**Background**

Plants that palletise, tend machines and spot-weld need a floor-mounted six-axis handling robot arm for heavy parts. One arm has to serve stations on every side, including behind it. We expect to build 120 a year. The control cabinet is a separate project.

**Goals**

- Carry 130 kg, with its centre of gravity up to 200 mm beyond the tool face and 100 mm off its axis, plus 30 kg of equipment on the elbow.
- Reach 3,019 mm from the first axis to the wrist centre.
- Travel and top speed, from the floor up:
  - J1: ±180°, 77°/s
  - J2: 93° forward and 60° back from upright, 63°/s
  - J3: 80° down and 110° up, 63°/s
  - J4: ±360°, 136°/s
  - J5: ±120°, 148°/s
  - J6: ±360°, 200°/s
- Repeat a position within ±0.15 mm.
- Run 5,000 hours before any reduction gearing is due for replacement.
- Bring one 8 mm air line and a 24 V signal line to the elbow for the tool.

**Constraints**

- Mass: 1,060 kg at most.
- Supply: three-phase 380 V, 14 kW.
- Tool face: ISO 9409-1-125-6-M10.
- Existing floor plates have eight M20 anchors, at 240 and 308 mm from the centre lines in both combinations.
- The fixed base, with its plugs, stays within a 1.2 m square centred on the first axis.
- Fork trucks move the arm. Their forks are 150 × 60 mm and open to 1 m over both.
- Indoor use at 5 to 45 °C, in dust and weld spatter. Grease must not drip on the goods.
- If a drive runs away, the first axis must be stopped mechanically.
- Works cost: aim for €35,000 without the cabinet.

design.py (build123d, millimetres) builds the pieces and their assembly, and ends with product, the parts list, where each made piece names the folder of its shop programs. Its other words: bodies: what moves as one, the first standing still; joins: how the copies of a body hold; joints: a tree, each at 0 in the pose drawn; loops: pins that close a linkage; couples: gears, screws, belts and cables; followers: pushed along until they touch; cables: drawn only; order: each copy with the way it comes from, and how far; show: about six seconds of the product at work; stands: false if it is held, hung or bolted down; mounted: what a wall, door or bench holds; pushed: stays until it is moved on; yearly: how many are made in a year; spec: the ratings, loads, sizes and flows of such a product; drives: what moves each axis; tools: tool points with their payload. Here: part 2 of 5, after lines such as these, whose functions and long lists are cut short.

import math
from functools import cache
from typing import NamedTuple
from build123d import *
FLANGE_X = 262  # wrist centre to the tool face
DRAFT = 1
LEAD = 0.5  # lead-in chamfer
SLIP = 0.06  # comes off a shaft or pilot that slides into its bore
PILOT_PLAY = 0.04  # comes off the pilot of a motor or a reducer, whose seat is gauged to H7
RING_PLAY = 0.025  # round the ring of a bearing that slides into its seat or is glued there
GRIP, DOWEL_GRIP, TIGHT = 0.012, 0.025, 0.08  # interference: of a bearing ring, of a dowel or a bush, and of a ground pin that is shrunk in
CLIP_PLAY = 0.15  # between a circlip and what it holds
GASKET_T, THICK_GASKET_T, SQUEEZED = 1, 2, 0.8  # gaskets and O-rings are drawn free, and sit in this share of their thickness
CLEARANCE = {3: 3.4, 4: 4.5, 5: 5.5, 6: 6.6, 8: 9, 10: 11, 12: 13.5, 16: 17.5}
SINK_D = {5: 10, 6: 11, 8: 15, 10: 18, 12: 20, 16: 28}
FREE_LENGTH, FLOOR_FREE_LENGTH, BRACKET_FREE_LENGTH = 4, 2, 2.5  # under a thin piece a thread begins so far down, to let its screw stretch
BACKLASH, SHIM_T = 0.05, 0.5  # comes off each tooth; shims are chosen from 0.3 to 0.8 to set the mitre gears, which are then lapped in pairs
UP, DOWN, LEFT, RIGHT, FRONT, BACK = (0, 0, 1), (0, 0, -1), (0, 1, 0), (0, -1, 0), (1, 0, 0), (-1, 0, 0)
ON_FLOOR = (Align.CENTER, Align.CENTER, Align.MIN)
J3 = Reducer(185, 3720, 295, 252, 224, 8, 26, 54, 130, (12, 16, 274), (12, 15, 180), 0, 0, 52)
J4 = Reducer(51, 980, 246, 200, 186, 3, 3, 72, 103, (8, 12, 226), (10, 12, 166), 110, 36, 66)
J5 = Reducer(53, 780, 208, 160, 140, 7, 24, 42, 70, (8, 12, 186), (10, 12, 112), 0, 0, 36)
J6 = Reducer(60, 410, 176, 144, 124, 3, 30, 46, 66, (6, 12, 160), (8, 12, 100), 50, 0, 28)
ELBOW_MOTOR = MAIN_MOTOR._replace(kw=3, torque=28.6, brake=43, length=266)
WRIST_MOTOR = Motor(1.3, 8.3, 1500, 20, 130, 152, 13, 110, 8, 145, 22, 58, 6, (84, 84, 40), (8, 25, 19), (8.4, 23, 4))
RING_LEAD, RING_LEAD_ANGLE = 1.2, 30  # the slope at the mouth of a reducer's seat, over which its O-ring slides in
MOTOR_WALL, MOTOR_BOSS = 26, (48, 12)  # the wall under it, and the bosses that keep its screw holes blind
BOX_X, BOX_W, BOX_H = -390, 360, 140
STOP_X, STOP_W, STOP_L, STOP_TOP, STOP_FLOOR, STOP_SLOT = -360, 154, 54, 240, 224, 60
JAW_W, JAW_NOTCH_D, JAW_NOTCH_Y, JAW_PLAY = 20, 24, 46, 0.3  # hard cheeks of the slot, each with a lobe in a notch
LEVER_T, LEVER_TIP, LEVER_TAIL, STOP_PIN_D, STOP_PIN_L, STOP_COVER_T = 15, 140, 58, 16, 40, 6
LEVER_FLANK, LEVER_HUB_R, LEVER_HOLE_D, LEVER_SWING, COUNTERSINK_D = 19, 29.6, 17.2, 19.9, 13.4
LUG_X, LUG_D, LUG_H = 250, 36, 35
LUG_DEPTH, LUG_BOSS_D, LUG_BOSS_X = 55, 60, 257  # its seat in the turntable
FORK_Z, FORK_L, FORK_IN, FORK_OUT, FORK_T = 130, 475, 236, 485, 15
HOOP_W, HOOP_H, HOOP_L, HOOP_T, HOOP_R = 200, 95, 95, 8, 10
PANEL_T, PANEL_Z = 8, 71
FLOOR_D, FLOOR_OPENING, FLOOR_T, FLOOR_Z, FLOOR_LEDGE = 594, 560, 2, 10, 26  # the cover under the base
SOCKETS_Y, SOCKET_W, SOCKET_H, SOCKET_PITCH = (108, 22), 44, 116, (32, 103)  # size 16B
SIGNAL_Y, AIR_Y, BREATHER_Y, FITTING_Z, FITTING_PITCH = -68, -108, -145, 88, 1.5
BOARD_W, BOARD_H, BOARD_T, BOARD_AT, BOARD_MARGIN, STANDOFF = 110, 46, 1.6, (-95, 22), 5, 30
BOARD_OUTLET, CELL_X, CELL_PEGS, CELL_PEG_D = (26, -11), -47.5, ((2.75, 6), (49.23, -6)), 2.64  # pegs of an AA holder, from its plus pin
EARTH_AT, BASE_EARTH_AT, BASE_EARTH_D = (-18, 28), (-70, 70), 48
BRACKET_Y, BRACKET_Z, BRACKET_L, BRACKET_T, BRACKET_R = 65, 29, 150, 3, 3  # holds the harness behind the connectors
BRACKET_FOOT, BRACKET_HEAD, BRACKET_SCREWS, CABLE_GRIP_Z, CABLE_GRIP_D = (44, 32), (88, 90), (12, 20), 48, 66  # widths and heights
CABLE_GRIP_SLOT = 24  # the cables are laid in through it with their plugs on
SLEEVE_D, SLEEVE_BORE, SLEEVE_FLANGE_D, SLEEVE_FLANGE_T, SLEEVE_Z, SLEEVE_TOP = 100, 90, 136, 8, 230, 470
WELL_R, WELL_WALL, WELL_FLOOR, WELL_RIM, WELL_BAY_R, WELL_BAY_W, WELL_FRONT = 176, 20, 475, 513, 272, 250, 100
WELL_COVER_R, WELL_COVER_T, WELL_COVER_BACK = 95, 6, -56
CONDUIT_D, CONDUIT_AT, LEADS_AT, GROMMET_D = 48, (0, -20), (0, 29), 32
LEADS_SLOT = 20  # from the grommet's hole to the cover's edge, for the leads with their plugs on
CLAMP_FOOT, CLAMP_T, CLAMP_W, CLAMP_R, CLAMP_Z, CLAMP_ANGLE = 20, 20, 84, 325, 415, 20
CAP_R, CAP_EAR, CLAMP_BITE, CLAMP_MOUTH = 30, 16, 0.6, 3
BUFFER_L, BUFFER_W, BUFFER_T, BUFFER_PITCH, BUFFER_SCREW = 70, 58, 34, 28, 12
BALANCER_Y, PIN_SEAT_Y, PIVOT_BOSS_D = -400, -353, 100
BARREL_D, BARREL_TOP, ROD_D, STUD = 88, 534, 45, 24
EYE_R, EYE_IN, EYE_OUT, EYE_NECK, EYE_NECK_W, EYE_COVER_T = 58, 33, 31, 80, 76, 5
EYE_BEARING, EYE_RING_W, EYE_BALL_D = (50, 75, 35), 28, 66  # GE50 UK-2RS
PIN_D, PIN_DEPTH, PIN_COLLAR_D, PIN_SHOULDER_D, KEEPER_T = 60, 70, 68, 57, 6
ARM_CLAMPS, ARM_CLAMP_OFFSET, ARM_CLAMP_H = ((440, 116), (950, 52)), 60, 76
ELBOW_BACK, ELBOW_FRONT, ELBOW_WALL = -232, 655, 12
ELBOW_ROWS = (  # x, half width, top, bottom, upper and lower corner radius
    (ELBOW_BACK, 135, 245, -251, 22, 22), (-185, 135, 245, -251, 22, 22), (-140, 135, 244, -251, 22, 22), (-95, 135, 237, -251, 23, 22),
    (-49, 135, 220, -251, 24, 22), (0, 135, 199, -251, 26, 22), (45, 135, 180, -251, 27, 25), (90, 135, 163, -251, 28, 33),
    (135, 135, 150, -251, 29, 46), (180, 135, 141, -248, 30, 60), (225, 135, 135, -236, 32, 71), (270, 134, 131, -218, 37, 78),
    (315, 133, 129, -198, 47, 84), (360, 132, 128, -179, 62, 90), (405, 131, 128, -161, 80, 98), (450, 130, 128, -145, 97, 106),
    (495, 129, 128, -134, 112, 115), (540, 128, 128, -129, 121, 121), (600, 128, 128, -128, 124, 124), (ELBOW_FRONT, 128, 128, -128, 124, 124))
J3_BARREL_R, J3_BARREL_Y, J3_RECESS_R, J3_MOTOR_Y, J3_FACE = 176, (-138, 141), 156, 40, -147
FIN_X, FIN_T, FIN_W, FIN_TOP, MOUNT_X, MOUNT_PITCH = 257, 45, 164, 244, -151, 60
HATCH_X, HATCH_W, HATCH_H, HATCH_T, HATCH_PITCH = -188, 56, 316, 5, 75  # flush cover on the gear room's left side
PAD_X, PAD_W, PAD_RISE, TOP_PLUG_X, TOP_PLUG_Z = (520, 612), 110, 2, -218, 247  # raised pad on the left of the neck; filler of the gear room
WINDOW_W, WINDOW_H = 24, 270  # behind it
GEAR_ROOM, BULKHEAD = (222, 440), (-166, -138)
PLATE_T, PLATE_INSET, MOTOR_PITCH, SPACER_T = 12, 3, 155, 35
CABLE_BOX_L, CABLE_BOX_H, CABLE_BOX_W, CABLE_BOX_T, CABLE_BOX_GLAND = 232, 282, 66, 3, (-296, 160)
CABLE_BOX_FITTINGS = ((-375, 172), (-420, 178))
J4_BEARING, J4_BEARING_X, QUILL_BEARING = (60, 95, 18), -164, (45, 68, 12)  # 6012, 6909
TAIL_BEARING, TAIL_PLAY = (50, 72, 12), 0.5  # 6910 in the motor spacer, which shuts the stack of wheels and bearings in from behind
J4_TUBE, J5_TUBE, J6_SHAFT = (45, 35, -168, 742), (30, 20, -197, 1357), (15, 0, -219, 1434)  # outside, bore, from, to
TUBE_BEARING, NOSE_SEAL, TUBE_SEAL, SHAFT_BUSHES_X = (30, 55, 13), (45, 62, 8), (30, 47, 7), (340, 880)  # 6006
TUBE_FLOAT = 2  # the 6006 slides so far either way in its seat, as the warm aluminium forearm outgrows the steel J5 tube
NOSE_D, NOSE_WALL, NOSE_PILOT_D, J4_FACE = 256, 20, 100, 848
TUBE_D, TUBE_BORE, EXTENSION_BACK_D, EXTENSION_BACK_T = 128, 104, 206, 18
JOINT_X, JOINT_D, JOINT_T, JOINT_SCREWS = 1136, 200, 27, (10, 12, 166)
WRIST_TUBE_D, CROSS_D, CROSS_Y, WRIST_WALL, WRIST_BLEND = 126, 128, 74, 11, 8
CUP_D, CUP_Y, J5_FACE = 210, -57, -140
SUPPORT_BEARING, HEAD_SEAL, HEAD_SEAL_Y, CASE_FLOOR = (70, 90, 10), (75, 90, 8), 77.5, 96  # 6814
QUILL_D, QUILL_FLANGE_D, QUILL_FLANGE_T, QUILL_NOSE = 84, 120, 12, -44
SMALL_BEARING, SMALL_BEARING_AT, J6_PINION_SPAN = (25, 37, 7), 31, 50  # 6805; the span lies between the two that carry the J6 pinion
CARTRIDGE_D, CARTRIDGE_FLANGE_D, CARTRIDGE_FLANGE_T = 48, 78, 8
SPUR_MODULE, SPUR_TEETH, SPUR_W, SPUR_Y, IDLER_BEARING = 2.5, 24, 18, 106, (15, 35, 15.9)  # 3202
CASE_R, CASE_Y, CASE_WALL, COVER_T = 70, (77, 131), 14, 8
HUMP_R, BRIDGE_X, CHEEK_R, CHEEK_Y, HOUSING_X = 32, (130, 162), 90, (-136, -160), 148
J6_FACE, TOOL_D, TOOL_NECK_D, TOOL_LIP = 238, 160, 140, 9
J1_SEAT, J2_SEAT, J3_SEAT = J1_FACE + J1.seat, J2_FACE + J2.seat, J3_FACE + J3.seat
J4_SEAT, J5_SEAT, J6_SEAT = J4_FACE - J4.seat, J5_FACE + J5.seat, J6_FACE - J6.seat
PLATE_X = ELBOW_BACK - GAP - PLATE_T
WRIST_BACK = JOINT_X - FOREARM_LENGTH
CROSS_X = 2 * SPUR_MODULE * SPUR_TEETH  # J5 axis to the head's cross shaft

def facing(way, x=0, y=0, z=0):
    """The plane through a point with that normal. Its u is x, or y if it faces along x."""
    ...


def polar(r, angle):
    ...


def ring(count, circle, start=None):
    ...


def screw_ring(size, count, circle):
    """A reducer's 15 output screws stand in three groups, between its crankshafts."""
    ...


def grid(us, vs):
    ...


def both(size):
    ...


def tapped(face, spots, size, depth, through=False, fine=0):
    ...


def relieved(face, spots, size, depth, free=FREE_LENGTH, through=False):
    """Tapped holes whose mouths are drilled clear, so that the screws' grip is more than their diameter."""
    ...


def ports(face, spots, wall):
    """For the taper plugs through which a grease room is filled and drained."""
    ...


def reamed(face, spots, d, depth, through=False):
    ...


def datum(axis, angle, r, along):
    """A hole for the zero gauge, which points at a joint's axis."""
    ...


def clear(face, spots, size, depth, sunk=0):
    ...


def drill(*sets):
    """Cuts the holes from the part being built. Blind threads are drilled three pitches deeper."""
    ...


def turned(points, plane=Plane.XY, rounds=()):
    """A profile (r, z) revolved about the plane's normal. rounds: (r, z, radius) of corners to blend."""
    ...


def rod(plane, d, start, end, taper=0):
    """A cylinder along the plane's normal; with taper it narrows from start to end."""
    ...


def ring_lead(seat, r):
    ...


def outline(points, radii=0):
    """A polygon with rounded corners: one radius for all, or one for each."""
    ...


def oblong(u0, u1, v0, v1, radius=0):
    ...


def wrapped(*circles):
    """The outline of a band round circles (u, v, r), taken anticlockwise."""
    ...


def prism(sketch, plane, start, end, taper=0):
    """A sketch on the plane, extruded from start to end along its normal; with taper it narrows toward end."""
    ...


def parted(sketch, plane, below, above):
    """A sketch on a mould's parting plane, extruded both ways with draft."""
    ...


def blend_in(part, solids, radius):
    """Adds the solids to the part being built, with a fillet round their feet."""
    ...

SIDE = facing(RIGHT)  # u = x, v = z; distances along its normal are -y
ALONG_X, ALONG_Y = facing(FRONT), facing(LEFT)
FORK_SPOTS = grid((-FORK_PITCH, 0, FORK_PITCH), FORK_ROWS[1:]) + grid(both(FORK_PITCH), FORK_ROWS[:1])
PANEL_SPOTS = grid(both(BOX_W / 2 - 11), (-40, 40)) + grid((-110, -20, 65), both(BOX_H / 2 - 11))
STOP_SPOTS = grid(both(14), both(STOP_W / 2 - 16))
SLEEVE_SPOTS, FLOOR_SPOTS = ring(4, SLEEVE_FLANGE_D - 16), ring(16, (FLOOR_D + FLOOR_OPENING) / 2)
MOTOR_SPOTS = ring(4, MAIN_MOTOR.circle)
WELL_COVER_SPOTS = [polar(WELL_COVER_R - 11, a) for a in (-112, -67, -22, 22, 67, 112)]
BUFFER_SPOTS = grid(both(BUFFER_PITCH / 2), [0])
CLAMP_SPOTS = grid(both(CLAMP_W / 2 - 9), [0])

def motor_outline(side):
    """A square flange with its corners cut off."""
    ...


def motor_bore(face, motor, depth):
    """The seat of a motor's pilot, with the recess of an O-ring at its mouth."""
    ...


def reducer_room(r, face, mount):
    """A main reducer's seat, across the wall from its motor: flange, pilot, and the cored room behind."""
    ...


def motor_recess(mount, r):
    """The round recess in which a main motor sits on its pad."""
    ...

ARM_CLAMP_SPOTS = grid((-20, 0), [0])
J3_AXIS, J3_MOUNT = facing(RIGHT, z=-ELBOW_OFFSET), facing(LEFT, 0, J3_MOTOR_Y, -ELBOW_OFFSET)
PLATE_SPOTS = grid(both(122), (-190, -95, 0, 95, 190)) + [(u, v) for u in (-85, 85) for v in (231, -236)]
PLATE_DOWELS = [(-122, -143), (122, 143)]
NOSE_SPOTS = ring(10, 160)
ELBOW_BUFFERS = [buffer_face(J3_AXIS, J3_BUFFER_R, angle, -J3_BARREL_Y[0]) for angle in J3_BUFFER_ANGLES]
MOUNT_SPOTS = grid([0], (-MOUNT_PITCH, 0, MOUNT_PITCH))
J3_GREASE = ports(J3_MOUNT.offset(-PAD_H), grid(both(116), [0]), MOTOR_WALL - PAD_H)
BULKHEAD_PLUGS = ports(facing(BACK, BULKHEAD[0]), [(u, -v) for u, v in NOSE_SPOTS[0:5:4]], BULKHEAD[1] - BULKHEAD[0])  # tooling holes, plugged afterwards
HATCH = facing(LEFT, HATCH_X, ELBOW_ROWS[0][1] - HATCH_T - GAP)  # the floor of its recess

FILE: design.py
HATCH_SPOTS = grid(both(HATCH_W / 2 - 8), [k * HATCH_PITCH for k in range(-2, 3)])
TOP_PLUG = ports(facing(UP, TOP_PLUG_X, 0, TOP_PLUG_Z), [(0, 0)], TOP_PLUG_Z - GEAR_ROOM[1] / 2)
ELBOW_HOLES = [
    J3_GREASE, BULKHEAD_PLUGS, TOP_PLUG, datum(J3_AXIS, 225, J3_BARREL_R - 2.2, 120),
    tapped(HATCH, HATCH_SPOTS, 4, 12),
    tapped(J3_AXIS.offset(-J3_SEAT), screw_ring(*J3.case_screws), 12, 26),
    tapped(J3_MOUNT, MOTOR_SPOTS, 12, 25),
    tapped(facing(BACK, ELBOW_BACK), [(u, -v) for u, v in PLATE_SPOTS], 6, 16),
    reamed(facing(BACK, ELBOW_BACK), [(u, -v) for u, v in PLATE_DOWELS], 8 - DOWEL_GRIP, 14),
    tapped(facing(FRONT, ELBOW_FRONT), NOSE_SPOTS, 10, 26, True),
    tapped(facing(UP, FIN_X, 0, FIN_TOP), MOUNT_SPOTS, 10, 18),  # seats for the 30 kg on the elbow
    tapped(facing(UP, MOUNT_X, 0, FIN_TOP + 1), MOUNT_SPOTS, 10, 18),
    *[tapped(face, BUFFER_SPOTS, BUFFER_SCREW, 25) for face in ELBOW_BUFFERS]]


def elbow_section(row, inset=0):
    """Top and bottom fall away from the parting by the draft."""
    x, half, top, bottom, *radii = row
    half, top, bottom, fall = half - inset, top - inset, bottom + inset, (half - inset) * math.tan(math.radians(DRAFT))
    upper, lower = (max(radius - inset, 8) for radius in radii)
    points = [(0, top), (-half, top - fall), (-half, bottom + fall), (0, bottom), (half, bottom + fall), (half, top - fall)]
    return facing(FRONT, x).location * outline(points, (0, upper, lower, 0, lower, upper)).face()


@cache
def elbow_skin():
    with BuildPart() as part:
        loft([elbow_section(row) for row in ELBOW_ROWS])
        add(Pos(0, PAD_RISE) * part.part & prism(oblong(*PAD_X, *both(PAD_W / 2), 8), ALONG_Y, 112, 140, 5))
        right, left = J3_BARREL_Y
        barrel = [(0, -right), (J3_BARREL_R - 2.5, -right), (J3_BARREL_R, 0), (J3_BARREL_R - 2.5, -left), (0, -left)]
        add(turned(barrel, J3_AXIS, rounds=[(J3_BARREL_R - 2.5, -left, 5)]))
        tip, r = (FIN_W - FIN_T) / 2, FIN_T / 2
        fin = outline([(FIN_X + r, 0), (FIN_X + r - 1.5, tip + r), (FIN_X - r + 1.5, tip + r), (FIN_X - r, 0), (FIN_X - r + 1.5, -tip - r), (FIN_X + r - 1.5, -tip - r)], (0, 20, 20, 0, 20, 20))
        blend_in(part, prism(fin, Plane.XY, 110, FIN_TOP + 1) & parted(oblong(200, 300, 0, FIN_TOP), SIDE, 100, 100), 10)
        add([rod(face, BUFFER_L + 10, -12, 0, 10) for face in ELBOW_BUFFERS])
    return part.part


def gear_room_outline():
    return oblong(*both(GEAR_ROOM[0] / 2), *both(GEAR_ROOM[1] / 2), 24)


@cache
def elbow_room():
    """Gear room at the back, and the long hollow in front of the bulkhead."""
    with BuildPart() as part:
        loft([elbow_section(row, ELBOW_WALL) for row in ELBOW_ROWS])
        add(prism(oblong(BULKHEAD[1], ELBOW_FRONT - 26, -300, 300), SIDE, -200, 200), mode=Mode.INTERSECT)
        add(prism(oblong(FIN_X - 10, FIN_X + 10, *both(FIN_W / 2 - 14), 9), Plane.XY, 100, FIN_TOP - 32))
        add(prism(gear_room_outline(), ALONG_X, ELBOW_BACK - 1, BULKHEAD[0]))
        add(rod(ALONG_X, J4_BEARING[1] - 10, BULKHEAD[0] - 1, BULKHEAD[1] + 1))
        add(rod(ALONG_X, NOSE_PILOT_D - 6, ELBOW_FRONT - 30, ELBOW_FRONT + 1))
        add(rod(J3_AXIS, 2 * J3_BARREL_R - 10, -200, 200), mode=Mode.SUBTRACT)
        add([rod(face, BUFFER_L - 10, -40, 0) for face in ELBOW_BUFFERS], mode=Mode.SUBTRACT)
    return part.part


def hatch_outline(grown=0):
    return oblong(*both(HATCH_W / 2 + grown), *both(HATCH_H / 2 + grown), 8 + grown)


def window_outline():
    return oblong(*both(WINDOW_W / 2), *both(WINDOW_H / 2), 8)


def make_elbow_housing():
    with BuildPart() as part:
        add(elbow_skin())
        add(elbow_room(), mode=Mode.SUBTRACT)
        add(reducer_room(J3, J3_FACE, J3_MOUNT), mode=Mode.SUBTRACT)
        add(ring_lead(J3_AXIS.offset(-J3_SEAT), J3), mode=Mode.SUBTRACT)
        add(motor_recess(J3_MOUNT, J3_RECESS_R), mode=Mode.SUBTRACT)
        add(motor_bore(J3_MOUNT, ELBOW_MOTOR, MOTOR_WALL + 1), mode=Mode.SUBTRACT)
        add(rod(ALONG_X, J4_BEARING[1] + RING_PLAY, BULKHEAD[0] - 1, J4_BEARING_X + J4_BEARING[2]), mode=Mode.SUBTRACT)
        add(rod(ALONG_X, NOSE_PILOT_D, ELBOW_FRONT - 8, ELBOW_FRONT + 1), mode=Mode.SUBTRACT)
        add([prism(hatch_outline(0.5), HATCH, 0, 12), prism(window_outline(), HATCH, -22, 1)], mode=Mode.SUBTRACT)
        drill(*ELBOW_HOLES)
    return part.part


# ---------------------------------------------------------------- forearm extension: z along the forearm from J3
JOINT_SPOTS = screw_ring(*JOINT_SCREWS)
QUILL_PILOT = 5  # the bevel quill's flange centres the wrist on the extension
TUBE_BEARING_X = JOINT_X - QUILL_PILOT - TUBE_FLOAT - TUBE_BEARING[2]
EXTENSION_HOLES = [clear(facing(UP, z=J4_FACE + EXTENSION_BACK_T), screw_ring(*J4.out_screws), 10, EXTENSION_BACK_T),
                   tapped(facing(UP, z=JOINT_X), JOINT_SPOTS, 10, JOINT_T, True), datum(Plane.XY, 0, EXTENSION_BACK_D / 2, J4_FACE + EXTENSION_BACK_T / 2)]
TUBE_SEAL_X, WEB_HOLE_D = J4_FACE - 4 + TUBE_SEAL[2], TUBE_SEAL[1] - 6  # a web at the back holds the seal that keeps the J4 grease in


def extension_profile():
    back, front, r = J4_FACE + EXTENSION_BACK_T, JOINT_X - JOINT_T, TUBE_D / 2
    seat = JOINT_X - QUILL_PILOT - 1
    floor, pilot, bearing = TUBE_BEARING_X - TUBE_FLOAT, (J4.pilot_d - PILOT_PLAY) / 2, (TUBE_BEARING[1] + RING_PLAY) / 2
    return [(TUBE_SEAL[1] / 2, J4_FACE - 4, LEAD), (pilot, J4_FACE - 4, LEAD), (pilot, J4_FACE), (EXTENSION_BACK_D / 2, J4_FACE, 1), (EXTENSION_BACK_D / 2, back),
            (r + 4, back), (r + 4, back + 4), (r, back + 9), (r, front - 9), (r + 4, front - 4), (r + 4, front), (JOINT_D / 2, front), (JOINT_D / 2, JOINT_X, 1),
            (QUILL_FLANGE_D / 2, JOINT_X, LEAD), (QUILL_FLANGE_D / 2, seat), (bearing, seat, LEAD), (bearing, floor),
            (24, floor), (24, floor - 8), (TUBE_BORE / 2, floor - 24), (TUBE_BORE / 2, back + 6), (TUBE_BORE / 2 - 8, back - 4),
            (WEB_HOLE_D / 2, back - 4), (WEB_HOLE_D / 2, TUBE_SEAL_X), (TUBE_SEAL[1] / 2, TUBE_SEAL_X)]


def make_extension():
    with BuildPart() as part:
        add(turned(extension_profile()))
        drill(*EXTENSION_HOLES)
    return part.part


# ---------------------------------------------------------------- wrist body
QUILL_SPOTS, CARTRIDGE_SPOTS = ring(4, QUILL_FLANGE_D - 18), ring(4, 58)
QUILL_SEAT = WRIST_BACK + QUILL_FLANGE_T - QUILL_PILOT
WRIST_HOLES = [clear(facing(BACK, WRIST_BACK), JOINT_SPOTS, 10, JOINT_T),
               tapped(facing(BACK, QUILL_SEAT), QUILL_SPOTS, 5, 11),
               tapped(facing(RIGHT, y=J5_SEAT), screw_ring(*J5.case_screws), 8, 18),
               relieved(facing(LEFT, y=CASE_FLOOR), CARTRIDGE_SPOTS, 5, 15)]
J5_GREASE = [ports(facing(way, 0, 20, way[2] * CROSS_D / 2), [(0, 0)], WRIST_WALL - 1) for way in (UP, DOWN)]
WRIST_DATUM = datum(SIDE, 90, CUP_D / 2, 80)


def wrist_tube_profile():
    r, flange = WRIST_TUBE_D / 2, WRIST_BACK + JOINT_T
    return [(0, WRIST_BACK), (JOINT_D / 2, WRIST_BACK), (JOINT_D / 2, flange), (r + 7, flange), (r + 7, flange + 6), (r, flange + 14), (r, 0), (0, 0)]


def wrist_cross_profile():
    """(r, y): the cup of the J5 reducer, the cross tube and the spigot of the head's bearing."""
    bore, outside, width = SUPPORT_BEARING
    return [(0, J5_SEAT), (CUP_D / 2, J5_SEAT), (CUP_D / 2, CUP_Y - 8), (CROSS_D / 2, CUP_Y), (CROSS_D / 2, CROSS_Y), (HEAD_SEAL[0] / 2, CROSS_Y),
            (HEAD_SEAL[0] / 2, CASE_FLOOR - width, LEAD), ((bore + GRIP) / 2, CASE_FLOOR - width), ((bore + GRIP) / 2, CASE_FLOOR), (0, CASE_FLOOR)]


@cache
def wrist_room():
    with BuildPart() as part:
        r = WRIST_TUBE_D / 2 - WRIST_WALL
        add(turned([(0, WRIST_BACK), (QUILL_D / 2, WRIST_BACK), (QUILL_D / 2, WRIST_BACK + 34), (r, WRIST_BACK + 48), (r, 0), (0, 0)], ALONG_X))
        r = CROSS_D / 2 - WRIST_WALL + 1
        add(turned([(0, J5_SEAT), (J5.body_d / 2, J5_SEAT), (J5.body_d / 2, J5_FACE + J5.length + 1), (r, J5_FACE + J5.length + 1), (r, CROSS_Y - 14, 8),
                    (CARTRIDGE_D / 2, CROSS_Y - 14), (CARTRIDGE_D / 2, CASE_FLOOR), (0, CASE_FLOOR)], ALONG_Y))
    return part.part


def wrist_tee(tube_profile):
    with BuildPart() as part:
        add(turned(tube_profile, ALONG_X))
        blend_in(part, turned(wrist_cross_profile(), ALONG_Y, rounds=[(CUP_D / 2, CUP_Y - 8, 5)]), WRIST_BLEND)
    return part.part


def make_wrist_body():
    with BuildPart() as part:
        add(wrist_tee(wrist_tube_profile()))
        add(wrist_room(), mode=Mode.SUBTRACT)
        add([rod(ALONG_X, QUILL_FLANGE_D, WRIST_BACK - 1, QUILL_SEAT), ring_lead(facing(RIGHT, y=J5_SEAT), J5)], mode=Mode.SUBTRACT)
        drill(*WRIST_HOLES, *J5_GREASE, WRIST_DATUM)
    return part.part


# ---------------------------------------------------------------- head: x along J6
COVER_SPOTS = [(x + u, v) for x, angles in ((0, (90, 150, 210, 270)), (CROSS_X, (270, 330, 30, 90))) for u, v in (polar(CASE_R - CASE_WALL / 2, a) for a in angles)]
CHEEK_X = sum(BRIDGE_X) / 2
CHEEK_SPOTS, CHEEK_DOWELS = grid([CHEEK_X], (-72, -24, 24, 72)), grid([CHEEK_X], both(48))
IDLER_PILOT = (12, 5)
HEAD_HOLES = [tapped(facing(FRONT, J6_SEAT), screw_ring(*J6.case_screws), 6, 14),
              relieved(facing(LEFT, y=CASE_Y[1]), COVER_SPOTS, 5, 15),
              relieved(facing(LEFT, CROSS_X, CASE_FLOOR), CARTRIDGE_SPOTS, 5, 15),
              tapped(facing(LEFT, CROSS_X / 2, CASE_FLOOR), [(0, 0)], 6, CASE_FLOOR - CASE_Y[0], True)._replace(sink=IDLER_PILOT),
              tapped(facing(RIGHT, y=CHEEK_Y[0]), CHEEK_SPOTS, 10, 20),
              reamed(facing(RIGHT, y=CHEEK_Y[0]), CHEEK_DOWELS, 8 - DOWEL_GRIP, 13)]
J6_GREASE = [ports(facing(way, HOUSING_X + 13, 0, way[2] * J6.flange_d / 2), [(0, 0)], 30) for way in (UP, DOWN)]
HEAD_DATUM = datum(ALONG_X, -90, J6.flange_d / 2, J6_SEAT - 12)


def case_outline(inset=0):
    return wrapped((0, 0, CASE_R - inset), (CROSS_X, 0, CASE_R - inset))


@cache
def head_skin():
    with BuildPart() as part:
        add(prism(case_outline(), ALONG_Y, CASE_Y[0] - 1, CASE_Y[1]))
        add(parted(oblong(-100, 250, CASE_Y[0], 200), Plane.XY, 100, 100), mode=Mode.INTERSECT)
        bridge = parted(oblong(*BRIDGE_X, CHEEK_Y[0] - 20, CASE_Y[0] + 12), Plane.XY, CHEEK_R, CHEEK_R)
        add(bridge & prism(outline([(CHEEK_Y[0], -CHEEK_R), (0, -CHEEK_R + 3), (CASE_Y[0] + 8, -56), (CASE_Y[0] + 8, 56), (0, CHEEK_R - 3), (CHEEK_Y[0], CHEEK_R)]), ALONG_X, 0, 200))
        add(turned([(0, HOUSING_X - 12), (J6.flange_d / 2 - 20, HOUSING_X - 12), (J6.flange_d / 2, HOUSING_X + 4), (J6.flange_d / 2, J6_SEAT), (0, J6_SEAT)], ALONG_X))
        hump = [(0, -HUMP_R - 6), (HUMP_R, -HUMP_R), (HUMP_R, 48), (HUMP_R + 8, 62), (HUMP_R + 8, CASE_Y[0] + 6), (0, CASE_Y[0] + 6)]
        add(turned(hump, facing(LEFT, CROSS_X), rounds=[(HUMP_R, -HUMP_R, 12)]))
    return part.part


@cache
def head_room():
    """Round the second mitre pair, and on into the seat of the J6 reducer."""
    with BuildPart() as part:
        add(turned([(0, -25), (24.5, -25, 5), (24.5, 60), (CARTRIDGE_D / 2, 62), (CARTRIDGE_D / 2, CASE_FLOOR + 1), (0, CASE_FLOOR + 1)], facing(LEFT, CROSS_X)))
        back = J6_FACE - J6.length - 2
        add(turned([(0, CROSS_X), (24, CROSS_X), (24, HOUSING_X + 2), (58, HOUSING_X + 6), (64, back), (J6.body_d / 2, back), (J6.body_d / 2, J6_SEAT), (0, J6_SEAT)], ALONG_X))
    return part.part


def make_head():
    with BuildPart() as part:
        add(head_skin())
        add(head_room(), mode=Mode.SUBTRACT)
        add(prism(case_outline(CASE_WALL), ALONG_Y, CASE_FLOOR, CASE_Y[1] + 1), mode=Mode.SUBTRACT)
        add([rod(ALONG_Y, SUPPORT_BEARING[1] + RING_PLAY, CASE_Y[0] - 1, CASE_FLOOR + 1), ring_lead(facing(FRONT, J6_SEAT), J6)], mode=Mode.SUBTRACT)
        drill(*HEAD_HOLES, *J6_GREASE, HEAD_DATUM)
    return part.part


# ================================================================ sheet and plate pieces
FORK_PLATE_HOLES = [clear(facing(UP, z=FORK_T), FORK_SPOTS, 12, FORK_T)]
HOUSING_SPOTS = grid(*[both(pitch / 2) for pitch in SOCKET_PITCH])
SOCKET_SPOTS = [(y + u, v) for y in SOCKETS_Y for u, v in HOUSING_SPOTS]
BOARD_SPOTS = grid(both(BOARD_W / 2 - BOARD_MARGIN), both(BOARD_H / 2 - BOARD_MARGIN))
BRACKET_SPOTS = grid(both(BRACKET_SCREWS[0]), BRACKET_SCREWS[1:])
PANEL_TOP, FITTING_V = facing(UP, z=PANEL_T), PANEL_Z - FITTING_Z
PANEL_HOLES = [tapped(PANEL_TOP, SOCKET_SPOTS, 4, PANEL_T, True), tapped(PANEL_TOP, [(BOARD_AT[0] + u, BOARD_AT[1] + v) for u, v in BOARD_SPOTS], 3, PANEL_T, True),
               tapped(PANEL_TOP, [(SIGNAL_Y, FITTING_V)], 16, PANEL_T, True, FITTING_PITCH), tapped(PANEL_TOP, grid((AIR_Y, BREATHER_Y), [FITTING_V]), 12, PANEL_T, True, FITTING_PITCH),
               tapped(PANEL_TOP, [EARTH_AT], 6, PANEL_T, True),
               relieved(facing(DOWN), [(BRACKET_Y + y, BRACKET_Z + z - PANEL_Z) for y, z in BRACKET_SPOTS], 5, PANEL_T, BRACKET_FREE_LENGTH, True)]
STOP_COVER_HOLES = [clear(facing(UP, z=STOP_COVER_T), STOP_SPOTS, 6, STOP_COVER_T)]
GLAND_SPOTS = grid(both(39), [0])
WELL_COVER_HOLES = [tapped(facing(UP, *CONDUIT_AT, WELL_COVER_T), GLAND_SPOTS, 5, WELL_COVER_T, True)]


def cut_holes(spots, d):
    with Locations(*spots):
        Circle(d / 2, mode=Mode.SUBTRACT)


def fork_plate_outline():
    with BuildSketch() as sketch:
        add(outline([(-FORK_L / 2, FORK_IN), (FORK_L / 2, FORK_IN), (FORK_L / 2, FORK_OUT + 4), (-FORK_L / 2, FORK_OUT + 4)], (36, 36, 3, 3)))
        Circle(FORK_IN + 9, mode=Mode.SUBTRACT)
    return sketch.sketch


def make_fork_plate():
    with BuildPart() as part:
        extrude(fork_plate_outline(), FORK_T, dir=UP)
        drill(*FORK_PLATE_HOLES)
    return part.part


def make_fork_hoop():
    """Welded to the fork plate; the fork passes along x."""
    w, inner = HOOP_W / 2, HOOP_W / 2 - HOOP_T
    with BuildPart() as part:
        with BuildSketch(ALONG_X):
            add(outline([(-w, 0), (w, 0), (w, HOOP_H), (-w, HOOP_H)], (0, 0, HOOP_R + HOOP_T, HOOP_R + HOOP_T)))
            add(outline([(-inner, 0), (inner, 0), (inner, HOOP_H - HOOP_T), (-inner, HOOP_H - HOOP_T)], (0, 0, HOOP_R, HOOP_R)), mode=Mode.SUBTRACT)
        extrude(amount=HOOP_L / 2, both=True)
    return part.part


def panel_outline(gasket=False):
    with BuildSketch() as sketch:
        RectangleRounded(BOX_W - 2, BOX_H - 4, 4)
        cut_holes(PANEL_SPOTS, CLEARANCE[6])
        if gasket:
            RectangleRounded(BOX_W - 40, BOX_H - 38, 10, mode=Mode.SUBTRACT)
        else:
            with Locations(*grid(SOCKETS_Y, [0])):
                RectangleRounded(35, 86, 2, mode=Mode.SUBTRACT)  # cut-out of a size 16B housing
    return sketch.sketch


def make_connector_plate():
    with BuildPart() as part:
        extrude(panel_outline(), PANEL_T, dir=UP)
        drill(*PANEL_HOLES)
    return part.part


def make_connector_gasket():
    with BuildPart() as part:
        extrude(panel_outline(gasket=True), THICK_GASKET_T, dir=UP)
    return part.part


def bracket_plan():
    """Narrow between the connectors, wide at the cable grip."""
    foot, head = BRACKET_FOOT[0] / 2, BRACKET_HEAD[0] / 2
    return [(30, -foot), (BRACKET_L - 30, -head), (BRACKET_L - 30, head), (30, foot)]


def make_harness_bracket():
    t, r, end, foot, head = BRACKET_T, BRACKET_R, BRACKET_L, BRACKET_FOOT[1], BRACKET_HEAD[1]
    a, b, c, d = bracket_plan()
    with BuildPart() as part:
        section = [(0, foot), (0, 0), (end, 0), (end, head), (end - t, head), (end - t, t), (t, t), (t, foot)]
        add(prism(outline(section, (0, r + t, r + t, 0, 0, r, r, 0)), SIDE, *both(BRACKET_HEAD[0] / 2)))
        add(prism(outline([(-1, a[1]), a, b, (end + 1, b[1]), (end + 1, c[1]), c, d, (-1, d[1])]), Plane.XY, -1, head + 1), mode=Mode.INTERSECT)
        add(rod(facing(FRONT, z=CABLE_GRIP_Z), CABLE_GRIP_D, end - t - 1, end + 1), mode=Mode.SUBTRACT)
        add(prism(oblong(*both(CABLE_GRIP_SLOT / 2), CABLE_GRIP_Z, head + 1), ALONG_X, end - t - 1, end + 1), mode=Mode.SUBTRACT)
        drill(clear(facing(FRONT, t), BRACKET_SPOTS, 5, t))
    return part.part


def floor_outline(gasket=False):
    with BuildSketch() as sketch:
        Circle(FLOOR_D / 2)
        cut_holes(FLOOR_SPOTS, CLEARANCE[5])
        if gasket:
            Circle(FLOOR_OPENING / 2, mode=Mode.SUBTRACT)
    return sketch.sketch


def make_floor_cover():
    with BuildPart() as part:
        extrude(floor_outline(), FLOOR_T, dir=UP)
    return part.part


def make_floor_gasket():
    with BuildPart() as part:
        extrude(floor_outline(gasket=True), THICK_GASKET_T, dir=UP)
    return part.part


def hatch_flat(gasket=False):
    with BuildSketch() as sketch:
        add(hatch_outline())
        cut_holes(HATCH_SPOTS, CLEARANCE[4])
        if gasket:
            add(window_outline(), mode=Mode.SUBTRACT)
    return sketch.sketch


def make_hatch():
    """Opens the room of the J4 and J5 spur gears, to see their teeth and to clear out old grease."""
    with BuildPart() as part:
        extrude(hatch_flat(), HATCH_T, dir=UP)
    return part.part


def make_hatch_gasket():
    with BuildPart() as part:
        extrude(hatch_flat(gasket=True), GASKET_T, dir=UP)
    return part.part


def lever_outline():
    """Its hub is a rhombus, whose flanks lie flat on the walls of the slot, so the pin bears no load."""
    slope = math.radians(LEVER_FLANK)
    peak = LEVER_HUB_R / math.cos(slope)
    waist = peak - 36 * math.tan(slope)
    side = [(-LEVER_TAIL, waist), (-36, waist), (0, peak), (36, waist), (LEVER_TIP, 9)]
    radii = [5, 20, LEVER_HUB_R, 40, 6]
    with BuildSketch() as sketch:
        add(outline([(u, -v) for u, v in side] + side[::-1], radii + radii[::-1]))
        cut_holes([(0, 0)], LEVER_HOLE_D)
    return sketch.sketch


def make_stop_lever():
    """The lug pushes it aside until it jams in the stop block, so J1 reaches 180 degrees from either side."""
    with BuildPart() as part:
        extrude(lever_outline(), LEVER_T, dir=UP)
    return part.part


def jaw_outline():
    with BuildSketch() as sketch:
        add(oblong(*both(STOP_L / 2), STOP_SLOT / 2, STOP_SLOT / 2 + JAW_W - JAW_PLAY, 1.5))
        with Locations((0, JAW_NOTCH_Y)):
            Circle(JAW_NOTCH_D / 2 - JAW_PLAY)
        fillet(sketch.vertices().filter_by_position(Axis.X, *both(JAW_NOTCH_D / 2)).filter_by(lambda v: abs(v.X) > 1), 1.5)
    return sketch.sketch


def make_stop_jaw():
    """Spreads the lever's blow over the wall of the slot; the cover holds it down."""
    with BuildPart() as part:
        extrude(jaw_outline(), LEVER_T, dir=UP)
    return part.part


def stop_cover_outline():
    return oblong(*both(STOP_L / 2), *both(STOP_W / 2), 6)


def make_stop_cover():
    with BuildPart() as part:
        extrude(stop_cover_outline(), STOP_COVER_T, dir=UP)
        with Locations(*[(x, y, STOP_COVER_T) for x, y in STOP_SPOTS]):
            CounterSinkHole(CLEARANCE[6] / 2, COUNTERSINK_D / 2, counter_sink_angle=90)
    return part.part


def well_cover_outline():
    with BuildSketch() as sketch:
        Circle(WELL_COVER_R)
        add(oblong(-200, WELL_COVER_BACK, -200, 200), mode=Mode.SUBTRACT)
        cut_holes(WELL_COVER_SPOTS, CLEARANCE[6])
        cut_holes([CONDUIT_AT], CONDUIT_D + 1)
        cut_holes([LEADS_AT], GROMMET_D)
        add(oblong(*[LEADS_AT[0] + u for u in both(LEADS_SLOT / 2)], LEADS_AT[1], WELL_COVER_R + 1), mode=Mode.SUBTRACT)
    return sketch.sketch


def make_well_cover():
    with BuildPart() as part:
        extrude(well_cover_outline(), WELL_COVER_T, dir=UP)
        drill(*WELL_COVER_HOLES)
    return part.part


def shim_outline(bore, outside, spots):
    with BuildSketch() as sketch:
        Circle(outside / 2)
        cut_holes([(0, 0)], bore + 0.4)
        cut_holes(spots, CLEARANCE[5])
    return sketch.sketch


QUILL_SHIM, CARTRIDGE_SHIM = (QUILL_D, QUILL_FLANGE_D - 1, QUILL_SPOTS), (CARTRIDGE_D, CARTRIDGE_FLANGE_D - 3, CARTRIDGE_SPOTS)


def make_quill_shim():
    with BuildPart() as part:
        extrude(shim_outline(*QUILL_SHIM), SHIM_T, dir=UP)
    return part.part


def make_cartridge_shim():
    with BuildPart() as part:
        extrude(shim_outline(*CARTRIDGE_SHIM), SHIM_T, dir=UP)
    return part.part


# The cable box lies in the elbow housing's frame, open toward the wrist motors.
PLATE_HALF, PLATE_TOP, PLATE_BOTTOM, PLATE_R = (ELBOW_ROWS[0][k] + s * PLATE_INSET for k, s in ((1, -1), (2, -1), (3, 1), (4, -1)))
BOX_WALL_Y, BOX_LIP_Y = -PLATE_HALF - CABLE_BOX_T, -PLATE_HALF - CABLE_BOX_T + CABLE_BOX_W
BOX_FRONT, BOX_BACK = ELBOW_BACK - 1, ELBOW_BACK - CABLE_BOX_L
BOX_TOP, BOX_BOTTOM = PLATE_TOP + CABLE_BOX_T, PLATE_TOP + CABLE_BOX_T - CABLE_BOX_H
BOX_BEND_R, BOX_RELIEF, BOX_NOTCH = 3, 2, (-350, -268, 48)  # the leads leave through the notch: from, to, depth
BOX_SCREW_X = PLATE_X + PLATE_T / 2
BOX_SIDE_SPOTS, BOX_TOP_SPOTS = grid([BOX_SCREW_X], (-18, 48, 143, 210)), [(BOX_SCREW_X, -101)]

BOX_GLAND_SPOTS = [(CABLE_BOX_GLAND[0] + v, CABLE_BOX_GLAND[1] + u) for u, v in GLAND_SPOTS]


def box_wall():
    """The flat side (x, z), between its three bends."""
    edge = BOX_BEND_R + CABLE_BOX_T
    with BuildSketch() as sketch:
        add(oblong(BOX_BACK + edge, BOX_FRONT, BOX_BOTTOM + edge, PLATE_TOP - PLATE_R))
        cut_holes(BOX_SIDE_SPOTS + BOX_GLAND_SPOTS, CLEARANCE[5])
        cut_holes([CABLE_BOX_GLAND], CONDUIT_D + 1)
        cut_holes(CABLE_BOX_FITTINGS[:1], 16.5)
        cut_holes(CABLE_BOX_FITTINGS[1:], 12.5)
    return sketch.sketch


def box_flanges():
    """Top, bottom and back: the ends of the bend, its inside radius, and the flat beyond it (along the bend, away from it)."""
    edge, a, b = BOX_BEND_R + CABLE_BOX_T, *BOX_NOTCH[:2]
    x0, x1, z0, z1 = BOX_BACK + edge + BOX_RELIEF, PLATE_X - 2, BOX_BOTTOM + edge + BOX_RELIEF, PLATE_TOP - PLATE_R - BOX_RELIEF
    wide, short = CABLE_BOX_W - edge, CABLE_BOX_W - PLATE_R - CABLE_BOX_T
    with BuildSketch() as top:
        add(outline([(x0, 0), (BOX_FRONT, 0), (BOX_FRONT, short), (BOX_BACK, short), (BOX_BACK, 4), (x0, 4)]))
        cut_holes([(x, y - BOX_LIP_Y + short) for x, y in BOX_TOP_SPOTS], CLEARANCE[5])
    floor = wide - BOX_NOTCH[2]
    bottom = outline([(x0, 0), (x1, 0), (x1, wide), (b, wide), (b, floor), (a, floor), (a, wide), (x0, wide)], (0, 0, 3, 3, 8, 8, 3, 0))
    back = outline([(z0, 0), (z1, 0), (z1, 4), (PLATE_TOP - 1, PLATE_R), (PLATE_TOP - 1, wide), (z0, wide)])
    return ((x0, BOX_FRONT), PLATE_R, top.sketch), ((x0, x1), BOX_BEND_R, bottom), ((z0, z1), BOX_BEND_R, back)


def make_cable_box():
    t, edge = CABLE_BOX_T, BOX_BEND_R + CABLE_BOX_T
    hinges = (((0, PLATE_TOP - PLATE_R), FRONT, UP), ((0, BOX_BOTTOM + edge), FRONT, DOWN), ((BOX_BACK + edge, 0), UP, BACK))
    with BuildPart() as part:
        add(prism(box_wall(), SIDE, -BOX_WALL_Y - t, -BOX_WALL_Y))
        for ((start, end), r, flat), ((x, z), along, out) in zip(box_flanges(), hinges):
            centre, along, out = Vector(x, BOX_WALL_Y + t + r, z), Vector(along), Vector(out)
            across = Plane(centre, x_dir=out, z_dir=along)
            side = across.y_dir.dot(Vector(RIGHT))
            add((rod(across, 2 * (r + t), start, end) - rod(across, 2 * r, start, end)) & prism(oblong(0, 50, 0, 50 * side), across, start, end))
            leg = Plane(centre + out * (r + t / 2), x_dir=along, z_dir=along.cross(Vector(LEFT)))
            add(prism(flat, leg, -t / 2, t / 2))
    return part.part


# ================================================================ milled pieces
# The motor plate: u is y, v is z, and its normal is the forearm's axis.
WRIST_MOTOR_SPOTS = ring(4, WRIST_MOTOR.circle)
WRIST_MOTORS_Z = (MOTOR_PITCH, 0, -MOTOR_PITCH)  # J4, J6, J5
MOTOR_PLATE_HOLES = [clear(facing(DOWN), [(u, -v) for u, v in PLATE_SPOTS], 6, PLATE_T, 6.5),
                     tapped(facing(DOWN), [(u, v + z) for z in WRIST_MOTORS_Z for u, v in WRIST_MOTOR_SPOTS], 8, PLATE_T, True),
                     ports(facing(DOWN), [(-85, -205), (90, 205)], PLATE_T),
                     reamed(facing(DOWN), [(u, -v) for u, v in PLATE_DOWELS[:1]], 8 + DOWEL_GRIP, PLATE_T, True)]
# One dowel places the plate. The other only clocks it, in a slot that points at the first
DOWEL_SLOT, DOWEL_SLOT_W, DOWEL_SLOT_L = Plane((*PLATE_DOWELS[1], PLATE_T), x_dir=Vector(PLATE_DOWELS[1]) - PLATE_DOWELS[0], z_dir=DOWN), 8 + SLIP, 10
PLATE_EDGE_HOLES = [relieved(Plane((-PLATE_HALF, 0, PLATE_T / 2), x_dir=LEFT, z_dir=BACK), [(z, 0) for _, z in BOX_SIDE_SPOTS], 5, 15),
                    relieved(facing(LEFT, 0, PLATE_TOP, PLATE_T / 2), [(y, 0) for _, y in BOX_TOP_SPOTS], 5, 15)]
SPACER_HOLES = [clear(facing(UP), WRIST_MOTOR_SPOTS, 8, SPACER_T)]
MOTOR_PILOT, SPACER_BORE = 4, TAIL_BEARING[1] - 6


def motor_plate_outline():
    return oblong(*both(PLATE_HALF), PLATE_BOTTOM, PLATE_TOP, PLATE_R)


def make_motor_plate():
    with BuildPart() as part:
        extrude(motor_plate_outline(), PLATE_T, dir=UP)
        add([motor_bore(facing(DOWN, y=z), WRIST_MOTOR, PLATE_T + 1) for z in WRIST_MOTORS_Z], mode=Mode.SUBTRACT)
        add(key_block(DOWEL_SLOT, DOWEL_SLOT_W, DOWEL_SLOT_L, PLATE_T), mode=Mode.SUBTRACT)
        drill(*MOTOR_PLATE_HOLES, *PLATE_EDGE_HOLES)
    return part.part


def plate_gasket_outline():
    with BuildSketch() as sketch:
        add(motor_plate_outline())
        add(gear_room_outline(), mode=Mode.SUBTRACT)
        cut_holes(PLATE_SPOTS, CLEARANCE[6])
        cut_holes(PLATE_DOWELS, CLEARANCE[8])
    return sketch.sketch


def make_plate_gasket():
    with BuildPart() as part:
        extrude(plate_gasket_outline(), GASKET_T, dir=UP)
    return part.part


def make_motor_spacer():
    """Makes room for the coupling of the J6 motor, and carries the tail bearing of the J5 wheel."""
    with BuildPart() as part:
        extrude(motor_outline(WRIST_MOTOR.side), SPACER_T, dir=DOWN)
        Cylinder((WRIST_MOTOR.pilot_d - PILOT_PLAY) / 2, PLATE_T, align=ON_FLOOR)
        Hole(SPACER_BORE / 2)
        Cylinder((TAIL_BEARING[1] + RING_PLAY) / 2, PLATE_T, align=ON_FLOOR, mode=Mode.SUBTRACT)
        add(motor_bore(facing(DOWN, z=-SPACER_T), WRIST_MOTOR, MOTOR_PILOT + 1), mode=Mode.SUBTRACT)
        drill(*SPACER_HOLES)
    return part.part


EYE_LIP_D, EYE_SPOTS = EYE_BALL_D, ring(4, 94)
EYE_HOLES = [relieved(facing(UP, z=EYE_OUT), EYE_SPOTS, 5, 15)]
EYE_STUD_HOLE = tapped(facing(FRONT, EYE_NECK), [(0, 0)], STUD, 25)


def eye_outline():
    with BuildSketch() as sketch:
        Circle(EYE_R)
        add(oblong(0, EYE_NECK, *both(EYE_NECK_W / 2), 3))
        fillet(sketch.vertices().filter_by_position(Axis.X, 30, EYE_R), 30)
    return sketch.sketch


def make_balancer_eye():
    with BuildPart() as part:
        add(prism(eye_outline(), Plane.XY, -EYE_IN, EYE_OUT))
        Hole(EYE_LIP_D / 2)
        add(rod(Plane.XY, EYE_BEARING[1] - GRIP, -EYE_RING_W / 2, EYE_OUT), mode=Mode.SUBTRACT)
        drill(*EYE_HOLES, EYE_STUD_HOLE)
    return part.part


CHEEK_T, CHEEK_PILOT = CHEEK_Y[0] - CHEEK_Y[1], CHEEK_Y[0] - J5_FACE
CHEEK_HOLES = [clear(facing(UP, z=CHEEK_T), screw_ring(*J5.out_screws), 10, CHEEK_T, 10.5), clear(facing(UP, z=CHEEK_T), CHEEK_SPOTS, 10, CHEEK_T, 10.5),
               reamed(facing(UP, z=CHEEK_T), CHEEK_DOWELS, 8 + DOWEL_GRIP, CHEEK_T, True)]
CHEEK_GREASE, CHEEK_DATUM = ports(facing(UP, z=CHEEK_T), [(0, 0)], CHEEK_T - CHEEK_PILOT), datum(Plane.XY, 90, CHEEK_R, (CHEEK_T + CHEEK_PILOT) / 2)
GEAR_COVER_HOLES = [clear(facing(UP, z=COVER_T), COVER_SPOTS, 5, COVER_T, 5), ports(facing(UP, z=COVER_T), grid([CROSS_X / 2], both(42)), COVER_T)]


def cheek_outline():
    with BuildSketch() as sketch:
        with BuildLine():
            arc = CenterArc((0, 0), CHEEK_R, 90, 180)
            FilletPolyline(arc @ 1, (BRIDGE_X[1], -CHEEK_R), (BRIDGE_X[1], CHEEK_R), arc @ 0, radius=3)
        make_face()
    return sketch.sketch


def make_cheek():
    """Joins the head to the output of the J5 reducer."""
    with BuildPart() as part:
        extrude(cheek_outline(), CHEEK_T, dir=UP)
        Cylinder(J5.carrier_d / 2, CHEEK_PILOT, align=ON_FLOOR, mode=Mode.SUBTRACT)
        drill(*CHEEK_HOLES, CHEEK_GREASE, CHEEK_DATUM)
    return part.part


def make_gear_cover():
    with BuildPart() as part:
        extrude(case_outline(), COVER_T, dir=UP)
        chamfer(part.edges().group_by(Axis.Z)[-1], 1)
        drill(*GEAR_COVER_HOLES)
    return part.part


def cover_gasket_outline():
    with BuildSketch() as sketch:
        add(case_outline())
        add(case_outline(CASE_WALL), mode=Mode.SUBTRACT)
        cut_holes(COVER_SPOTS, CLEARANCE[5])
    return sketch.sketch


def make_cover_gasket():
    with BuildPart() as part:
        extrude(cover_gasket_outline(), GASKET_T, dir=UP)
    return part.part


# The conduit's clamps are split, so that the harness is laid in with its plugs on. They grip it, and their mouths are flared.
CLAMP_OUT, CLAMP_BORE = CLAMP_R - WELL_BAY_R, CONDUIT_D - CLAMP_BITE
CLAMP_CENTRE, ARM_CLAMP_CENTRE = (0, CLAMP_OUT), (ARM_CLAMP_OFFSET, ARM_CLAMP_H)
CLAMP_HOLES, CAP_HOLES = ([clear(facing(LEFT, 0, height), CLAMP_SPOTS, 6, height)] for height in (CLAMP_OUT, CAP_EAR))
ARM_CLAMP_HOLES = [clear(facing(LEFT, 0, CLAMP_FOOT), ARM_CLAMP_SPOTS, 6, CLAMP_FOOT), tapped(facing(LEFT, *ARM_CLAMP_CENTRE), CLAMP_SPOTS, 6, 16)]


def conduit_clamp_outline():
    with BuildSketch() as sketch:
        add(oblong(*both(CLAMP_W / 2), 0, CLAMP_OUT))
        cut_holes([CLAMP_CENTRE], CLAMP_BORE)
    return sketch.sketch


def arm_clamp_outline():
    (x, y), half = ARM_CLAMP_CENTRE, CLAMP_W / 2
    corners = [(-30, 0), (26, 0), (x + half, y - 26), (x + half, y), (x - half, y), (x - half, y - 26), (9, CLAMP_FOOT), (-30, CLAMP_FOOT)]
    with BuildSketch() as sketch:
        add(outline(corners, (0, 0, 26, 0, 0, 20, 3, 3)))
        cut_holes([ARM_CLAMP_CENTRE], CLAMP_BORE)
    return sketch.sketch


def clamp_cap_outline():
    with BuildSketch() as sketch:
        Circle(CAP_R)
        add(oblong(*both(CAP_R + 1), -CAP_R - 1, 0), mode=Mode.SUBTRACT)
        add(outline([(-CLAMP_W / 2, 0), (CLAMP_W / 2, 0), (CLAMP_W / 2, CAP_EAR), (-CLAMP_W / 2, CAP_EAR)], (0, 0, 3, 3)))
        fillet(sketch.vertices().filter_by_position(Axis.X, *both(CAP_R)).filter_by(lambda v: abs(v.Y - CAP_EAR) < 0.01), 3)
        cut_holes([(0, 0)], CLAMP_BORE)
    return sketch.sketch


def half_clamp(sketch, centre, holes):
    with BuildPart() as part:
        extrude(sketch, CLAMP_T / 2, both=True)
        add([rod(facing(way, *centre), CLAMP_BORE + 2 * CLAMP_MOUTH, CLAMP_T / 2, CLAMP_T / 2 - CLAMP_MOUTH - 1, 45) for way in (UP, DOWN)], mode=Mode.SUBTRACT)
        drill(*holes)
    return part.part


def make_conduit_clamp():
    return half_clamp(conduit_clamp_outline(), CLAMP_CENTRE, CLAMP_HOLES)


def make_arm_clamp():
    return half_clamp(arm_clamp_outline(), ARM_CLAMP_CENTRE, ARM_CLAMP_HOLES)


def make_clamp_cap():
    return half_clamp(clamp_cap_outline(), (0, 0), CAP_HOLES)


def make_battery_board():
    with BuildPart() as part:
        with BuildSketch():
            Rectangle(BOARD_W, BOARD_H)
            cut_holes(BOARD_SPOTS, 3.2)
            cut_holes([(CELL_X + u, v) for u, v in CELL_PEGS], CELL_PEG_D)
        extrude(amount=BOARD_T)
    return part.part


# ================================================================ turned pieces: profiles (r, z) or (r, z, chamfer)
def revolved(profile, *holes):
    with BuildPart() as part:
        add(turned(profile))
        if holes:
            drill(*holes)
    return part.part


LUG_SINK = 14
LUG_PROFILE = [(CLEARANCE[12] / 2, -LUG_DEPTH), ((LUG_D - SLIP) / 2, -LUG_DEPTH, 1), ((LUG_D - SLIP) / 2, LUG_H, 1), (SINK_D[12] / 2, LUG_H),
               (SINK_D[12] / 2, LUG_H - LUG_SINK), (CLEARANCE[12] / 2, LUG_H - LUG_SINK)]
SLEEVE_L = SLEEVE_TOP - SLEEVE_Z
SLEEVE_PROFILE = [(SLEEVE_BORE / 2, 0, 2), ((SLEEVE_FLANGE_D - SLIP) / 2, 0, LEAD), ((SLEEVE_FLANGE_D - SLIP) / 2, SLEEVE_FLANGE_T, LEAD), (SLEEVE_D / 2, SLEEVE_FLANGE_T),
                  (SLEEVE_D / 2, SLEEVE_L, 1.5), (SLEEVE_BORE / 2, SLEEVE_L, 2)]
SLEEVE_HOLES = [clear(facing(UP, z=SLEEVE_FLANGE_T), SLEEVE_SPOTS, 6, SLEEVE_FLANGE_T)]
PIN_COLLAR = PIN_SEAT_Y - BALANCER_Y - EYE_BEARING[2] / 2
PIN_END = PIN_COLLAR + EYE_BEARING[2] - 0.5
PIN_SHANK_D, PIN_JOURNAL_D = PIN_D + TIGHT, EYE_BEARING[0] - SLIP / 2
# One long screw holds keeper, bearing and pin to the casting. 33.5 kN bend the shank with 74 MPa, and press on the mouth of its bore with
# 64 MPa, which is less than the fit's own 75
PIN_PROFILE = [(CLEARANCE[10] / 2, -PIN_DEPTH), (PIN_SHANK_D / 2, -PIN_DEPTH, 1), (PIN_SHANK_D / 2, 0), (PIN_COLLAR_D / 2, 0, LEAD), (PIN_COLLAR_D / 2, 5),
               (PIN_SHOULDER_D / 2, 20), (PIN_SHOULDER_D / 2, PIN_COLLAR, LEAD), (PIN_JOURNAL_D / 2, PIN_COLLAR), (PIN_JOURNAL_D / 2, PIN_END, 1), (CLEARANCE[10] / 2, PIN_END)]
KEEPER_PROFILE = [(CLEARANCE[10] / 2, 0), (PIN_SHOULDER_D / 2 - 1, 0, LEAD), (PIN_SHOULDER_D / 2 - 1, KEEPER_T, LEAD), (CLEARANCE[10] / 2, KEEPER_T)]
EYE_COVER_FLOOR = 3.5
EYE_COVER_PROFILE = [(EYE_LIP_D / 2, EYE_RING_W / 2 - EYE_OUT), ((EYE_BEARING[1] - SLIP) / 2, EYE_RING_W / 2 - EYE_OUT, LEAD), ((EYE_BEARING[1] - SLIP) / 2, 0),
                     (EYE_R - 2, 0), (EYE_R - 2, EYE_COVER_T + 3, 2), (0, EYE_COVER_T + 3), (0, EYE_COVER_FLOOR), (EYE_LIP_D / 2, EYE_COVER_FLOOR)]
EYE_COVER_HOLES = [clear(facing(UP, z=EYE_COVER_T + 3), EYE_SPOTS, 5, EYE_COVER_T + 3, 5)]
NOSE_L = J4_SEAT - ELBOW_FRONT
NOSE_PROFILE = [(NOSE_SEAL[0] / 2 + 5, -6), ((NOSE_PILOT_D - SLIP) / 2, -6, LEAD), ((NOSE_PILOT_D - SLIP) / 2, 0), (NOSE_D / 2, 0, 1), (NOSE_D / 2, NOSE_L, 1.5),
                (J4.body_d / 2 + RING_LEAD, NOSE_L), (J4.body_d / 2, NOSE_L - RING_LEAD / math.tan(math.radians(RING_LEAD_ANGLE))),
                (J4.body_d / 2, NOSE_WALL), (NOSE_SEAL[1] / 2, NOSE_WALL, 1), (NOSE_SEAL[1] / 2, NOSE_WALL - 9), (NOSE_SEAL[0] / 2 + 5, NOSE_WALL - 9)]
NOSE_HOLES = [clear(facing(UP, z=NOSE_WALL), NOSE_SPOTS, 10, NOSE_WALL), tapped(facing(UP, z=NOSE_L), screw_ring(*J4.case_screws), 8, 24), datum(Plane.XY, 0, NOSE_D / 2, NOSE_L - 16)]
J4_GREASE = [ports(facing(way, 0, way[1] * NOSE_D / 2, NOSE_WALL + 20), [(0, 0)], (NOSE_D - J4.body_d) / 2) for way in (LEFT, RIGHT)]
# The quill carries the wrist's two bevel pinions, whose teeth push them against their shoulders either way round.
# Its back shuts in the bearing of the J5 tube. z runs along the forearm from the wrist centre
QUILL_BACK, QUILL_STEP, QUILL_SEAT_D = WRIST_BACK - QUILL_PILOT, QUILL_NOSE - 2 * QUILL_BEARING[2], QUILL_BEARING[1] + RING_PLAY
QUILL_FACE = QUILL_SEAT - SHIM_T
QUILL_PROFILE = [(26, QUILL_BACK, LEAD), ((QUILL_FLANGE_D - SLIP) / 2, QUILL_BACK, LEAD), ((QUILL_FLANGE_D - SLIP) / 2, QUILL_FACE, LEAD), ((QUILL_D - SLIP) / 2, QUILL_FACE),
                 ((QUILL_D - SLIP) / 2, QUILL_SEAT + 30, LEAD), (QUILL_D / 2 - 2, QUILL_SEAT + 30), (QUILL_D / 2 - 2, QUILL_NOSE, 1), (QUILL_SEAT_D / 2, QUILL_NOSE, LEAD),
                 (QUILL_SEAT_D / 2, QUILL_STEP), (31, QUILL_STEP), (31, QUILL_STEP - 6), (26, QUILL_STEP - 6)]
QUILL_HOLES = [clear(facing(DOWN, z=QUILL_BACK), QUILL_SPOTS, 5, QUILL_FLANGE_T, 5.5)]
# A cartridge carries a cross shaft; z runs from the mitres' apex
CARTRIDGE_END, SMALL_W, SMALL_SEAT_R = CASE_FLOOR + CARTRIDGE_FLANGE_T, SMALL_BEARING[2], (SMALL_BEARING[1] + RING_PLAY) / 2
CARTRIDGE_PROFILE = [(SMALL_SEAT_R, SMALL_BEARING_AT, LEAD), ((CARTRIDGE_D - SLIP) / 2, SMALL_BEARING_AT, LEAD), ((CARTRIDGE_D - SLIP) / 2, CASE_FLOOR + SHIM_T),
                     (CARTRIDGE_FLANGE_D / 2, CASE_FLOOR + SHIM_T), (CARTRIDGE_FLANGE_D / 2, CARTRIDGE_END, LEAD), (SMALL_SEAT_R, CARTRIDGE_END, LEAD),
                     (SMALL_SEAT_R, CARTRIDGE_END - SMALL_W), (16.5, CARTRIDGE_END - SMALL_W), (16.5, SMALL_BEARING_AT + SMALL_W), (SMALL_SEAT_R, SMALL_BEARING_AT + SMALL_W)]
CARTRIDGE_HOLES = [clear(facing(UP, z=CARTRIDGE_END), CARTRIDGE_SPOTS, 5, CARTRIDGE_FLANGE_T, 5)]
CIRCLIPS = {15: (14.3, 1), 25: (23.9, 1.2), 45: (42.5, 1.75), 60: (57, 2)}  # DIN 471 by shaft: groove, thickness
SMALL_FRONT, SMALL_BACK, SPUR_END = 17.5, 25, SPUR_Y + SPUR_W
KEY_L, CROSS_KEYS = 20, (32, SPUR_Y + 6)


def groove(d, z, r=None):
    """The corners of the groove for a circlip that holds a face at z."""
    (root, t), z = CIRCLIPS[d], z + CLIP_PLAY
    return [(r or d / 2, z), (root / 2, z), (root / 2, z + t + 0.1), (r or d / 2, z + t + 0.1)]


CROSS_R = (J6_SHAFT[0] - SLIP / 2) / 2
CROSS_PROFILE = [(0, SMALL_FRONT - 2), (9.5, SMALL_FRONT - 2, LEAD), (9.5, SMALL_FRONT), (CROSS_R, SMALL_FRONT), *groove(15, SPUR_END, CROSS_R), (CROSS_R, SPUR_END + 4, LEAD), (0, SPUR_END + 4)]
POST_L = SPUR_Y + IDLER_BEARING[2] - CASE_FLOOR - 0.3  # short, so that the washer clamps the ring
POST_PROFILE = [(CLEARANCE[6] / 2, 1 - IDLER_PILOT[1]), ((IDLER_PILOT[0] - SLIP) / 2, 1 - IDLER_PILOT[1], LEAD), ((IDLER_PILOT[0] - SLIP) / 2, 0), (9.5, 0), (9.5, SPUR_Y - CASE_FLOOR),
                ((IDLER_BEARING[0] - RING_PLAY) / 2, SPUR_Y - CASE_FLOOR), ((IDLER_BEARING[0] - RING_PLAY) / 2, POST_L, LEAD), (CLEARANCE[6] / 2, POST_L)]
TOOL_T = FLANGE_X - J6_FACE
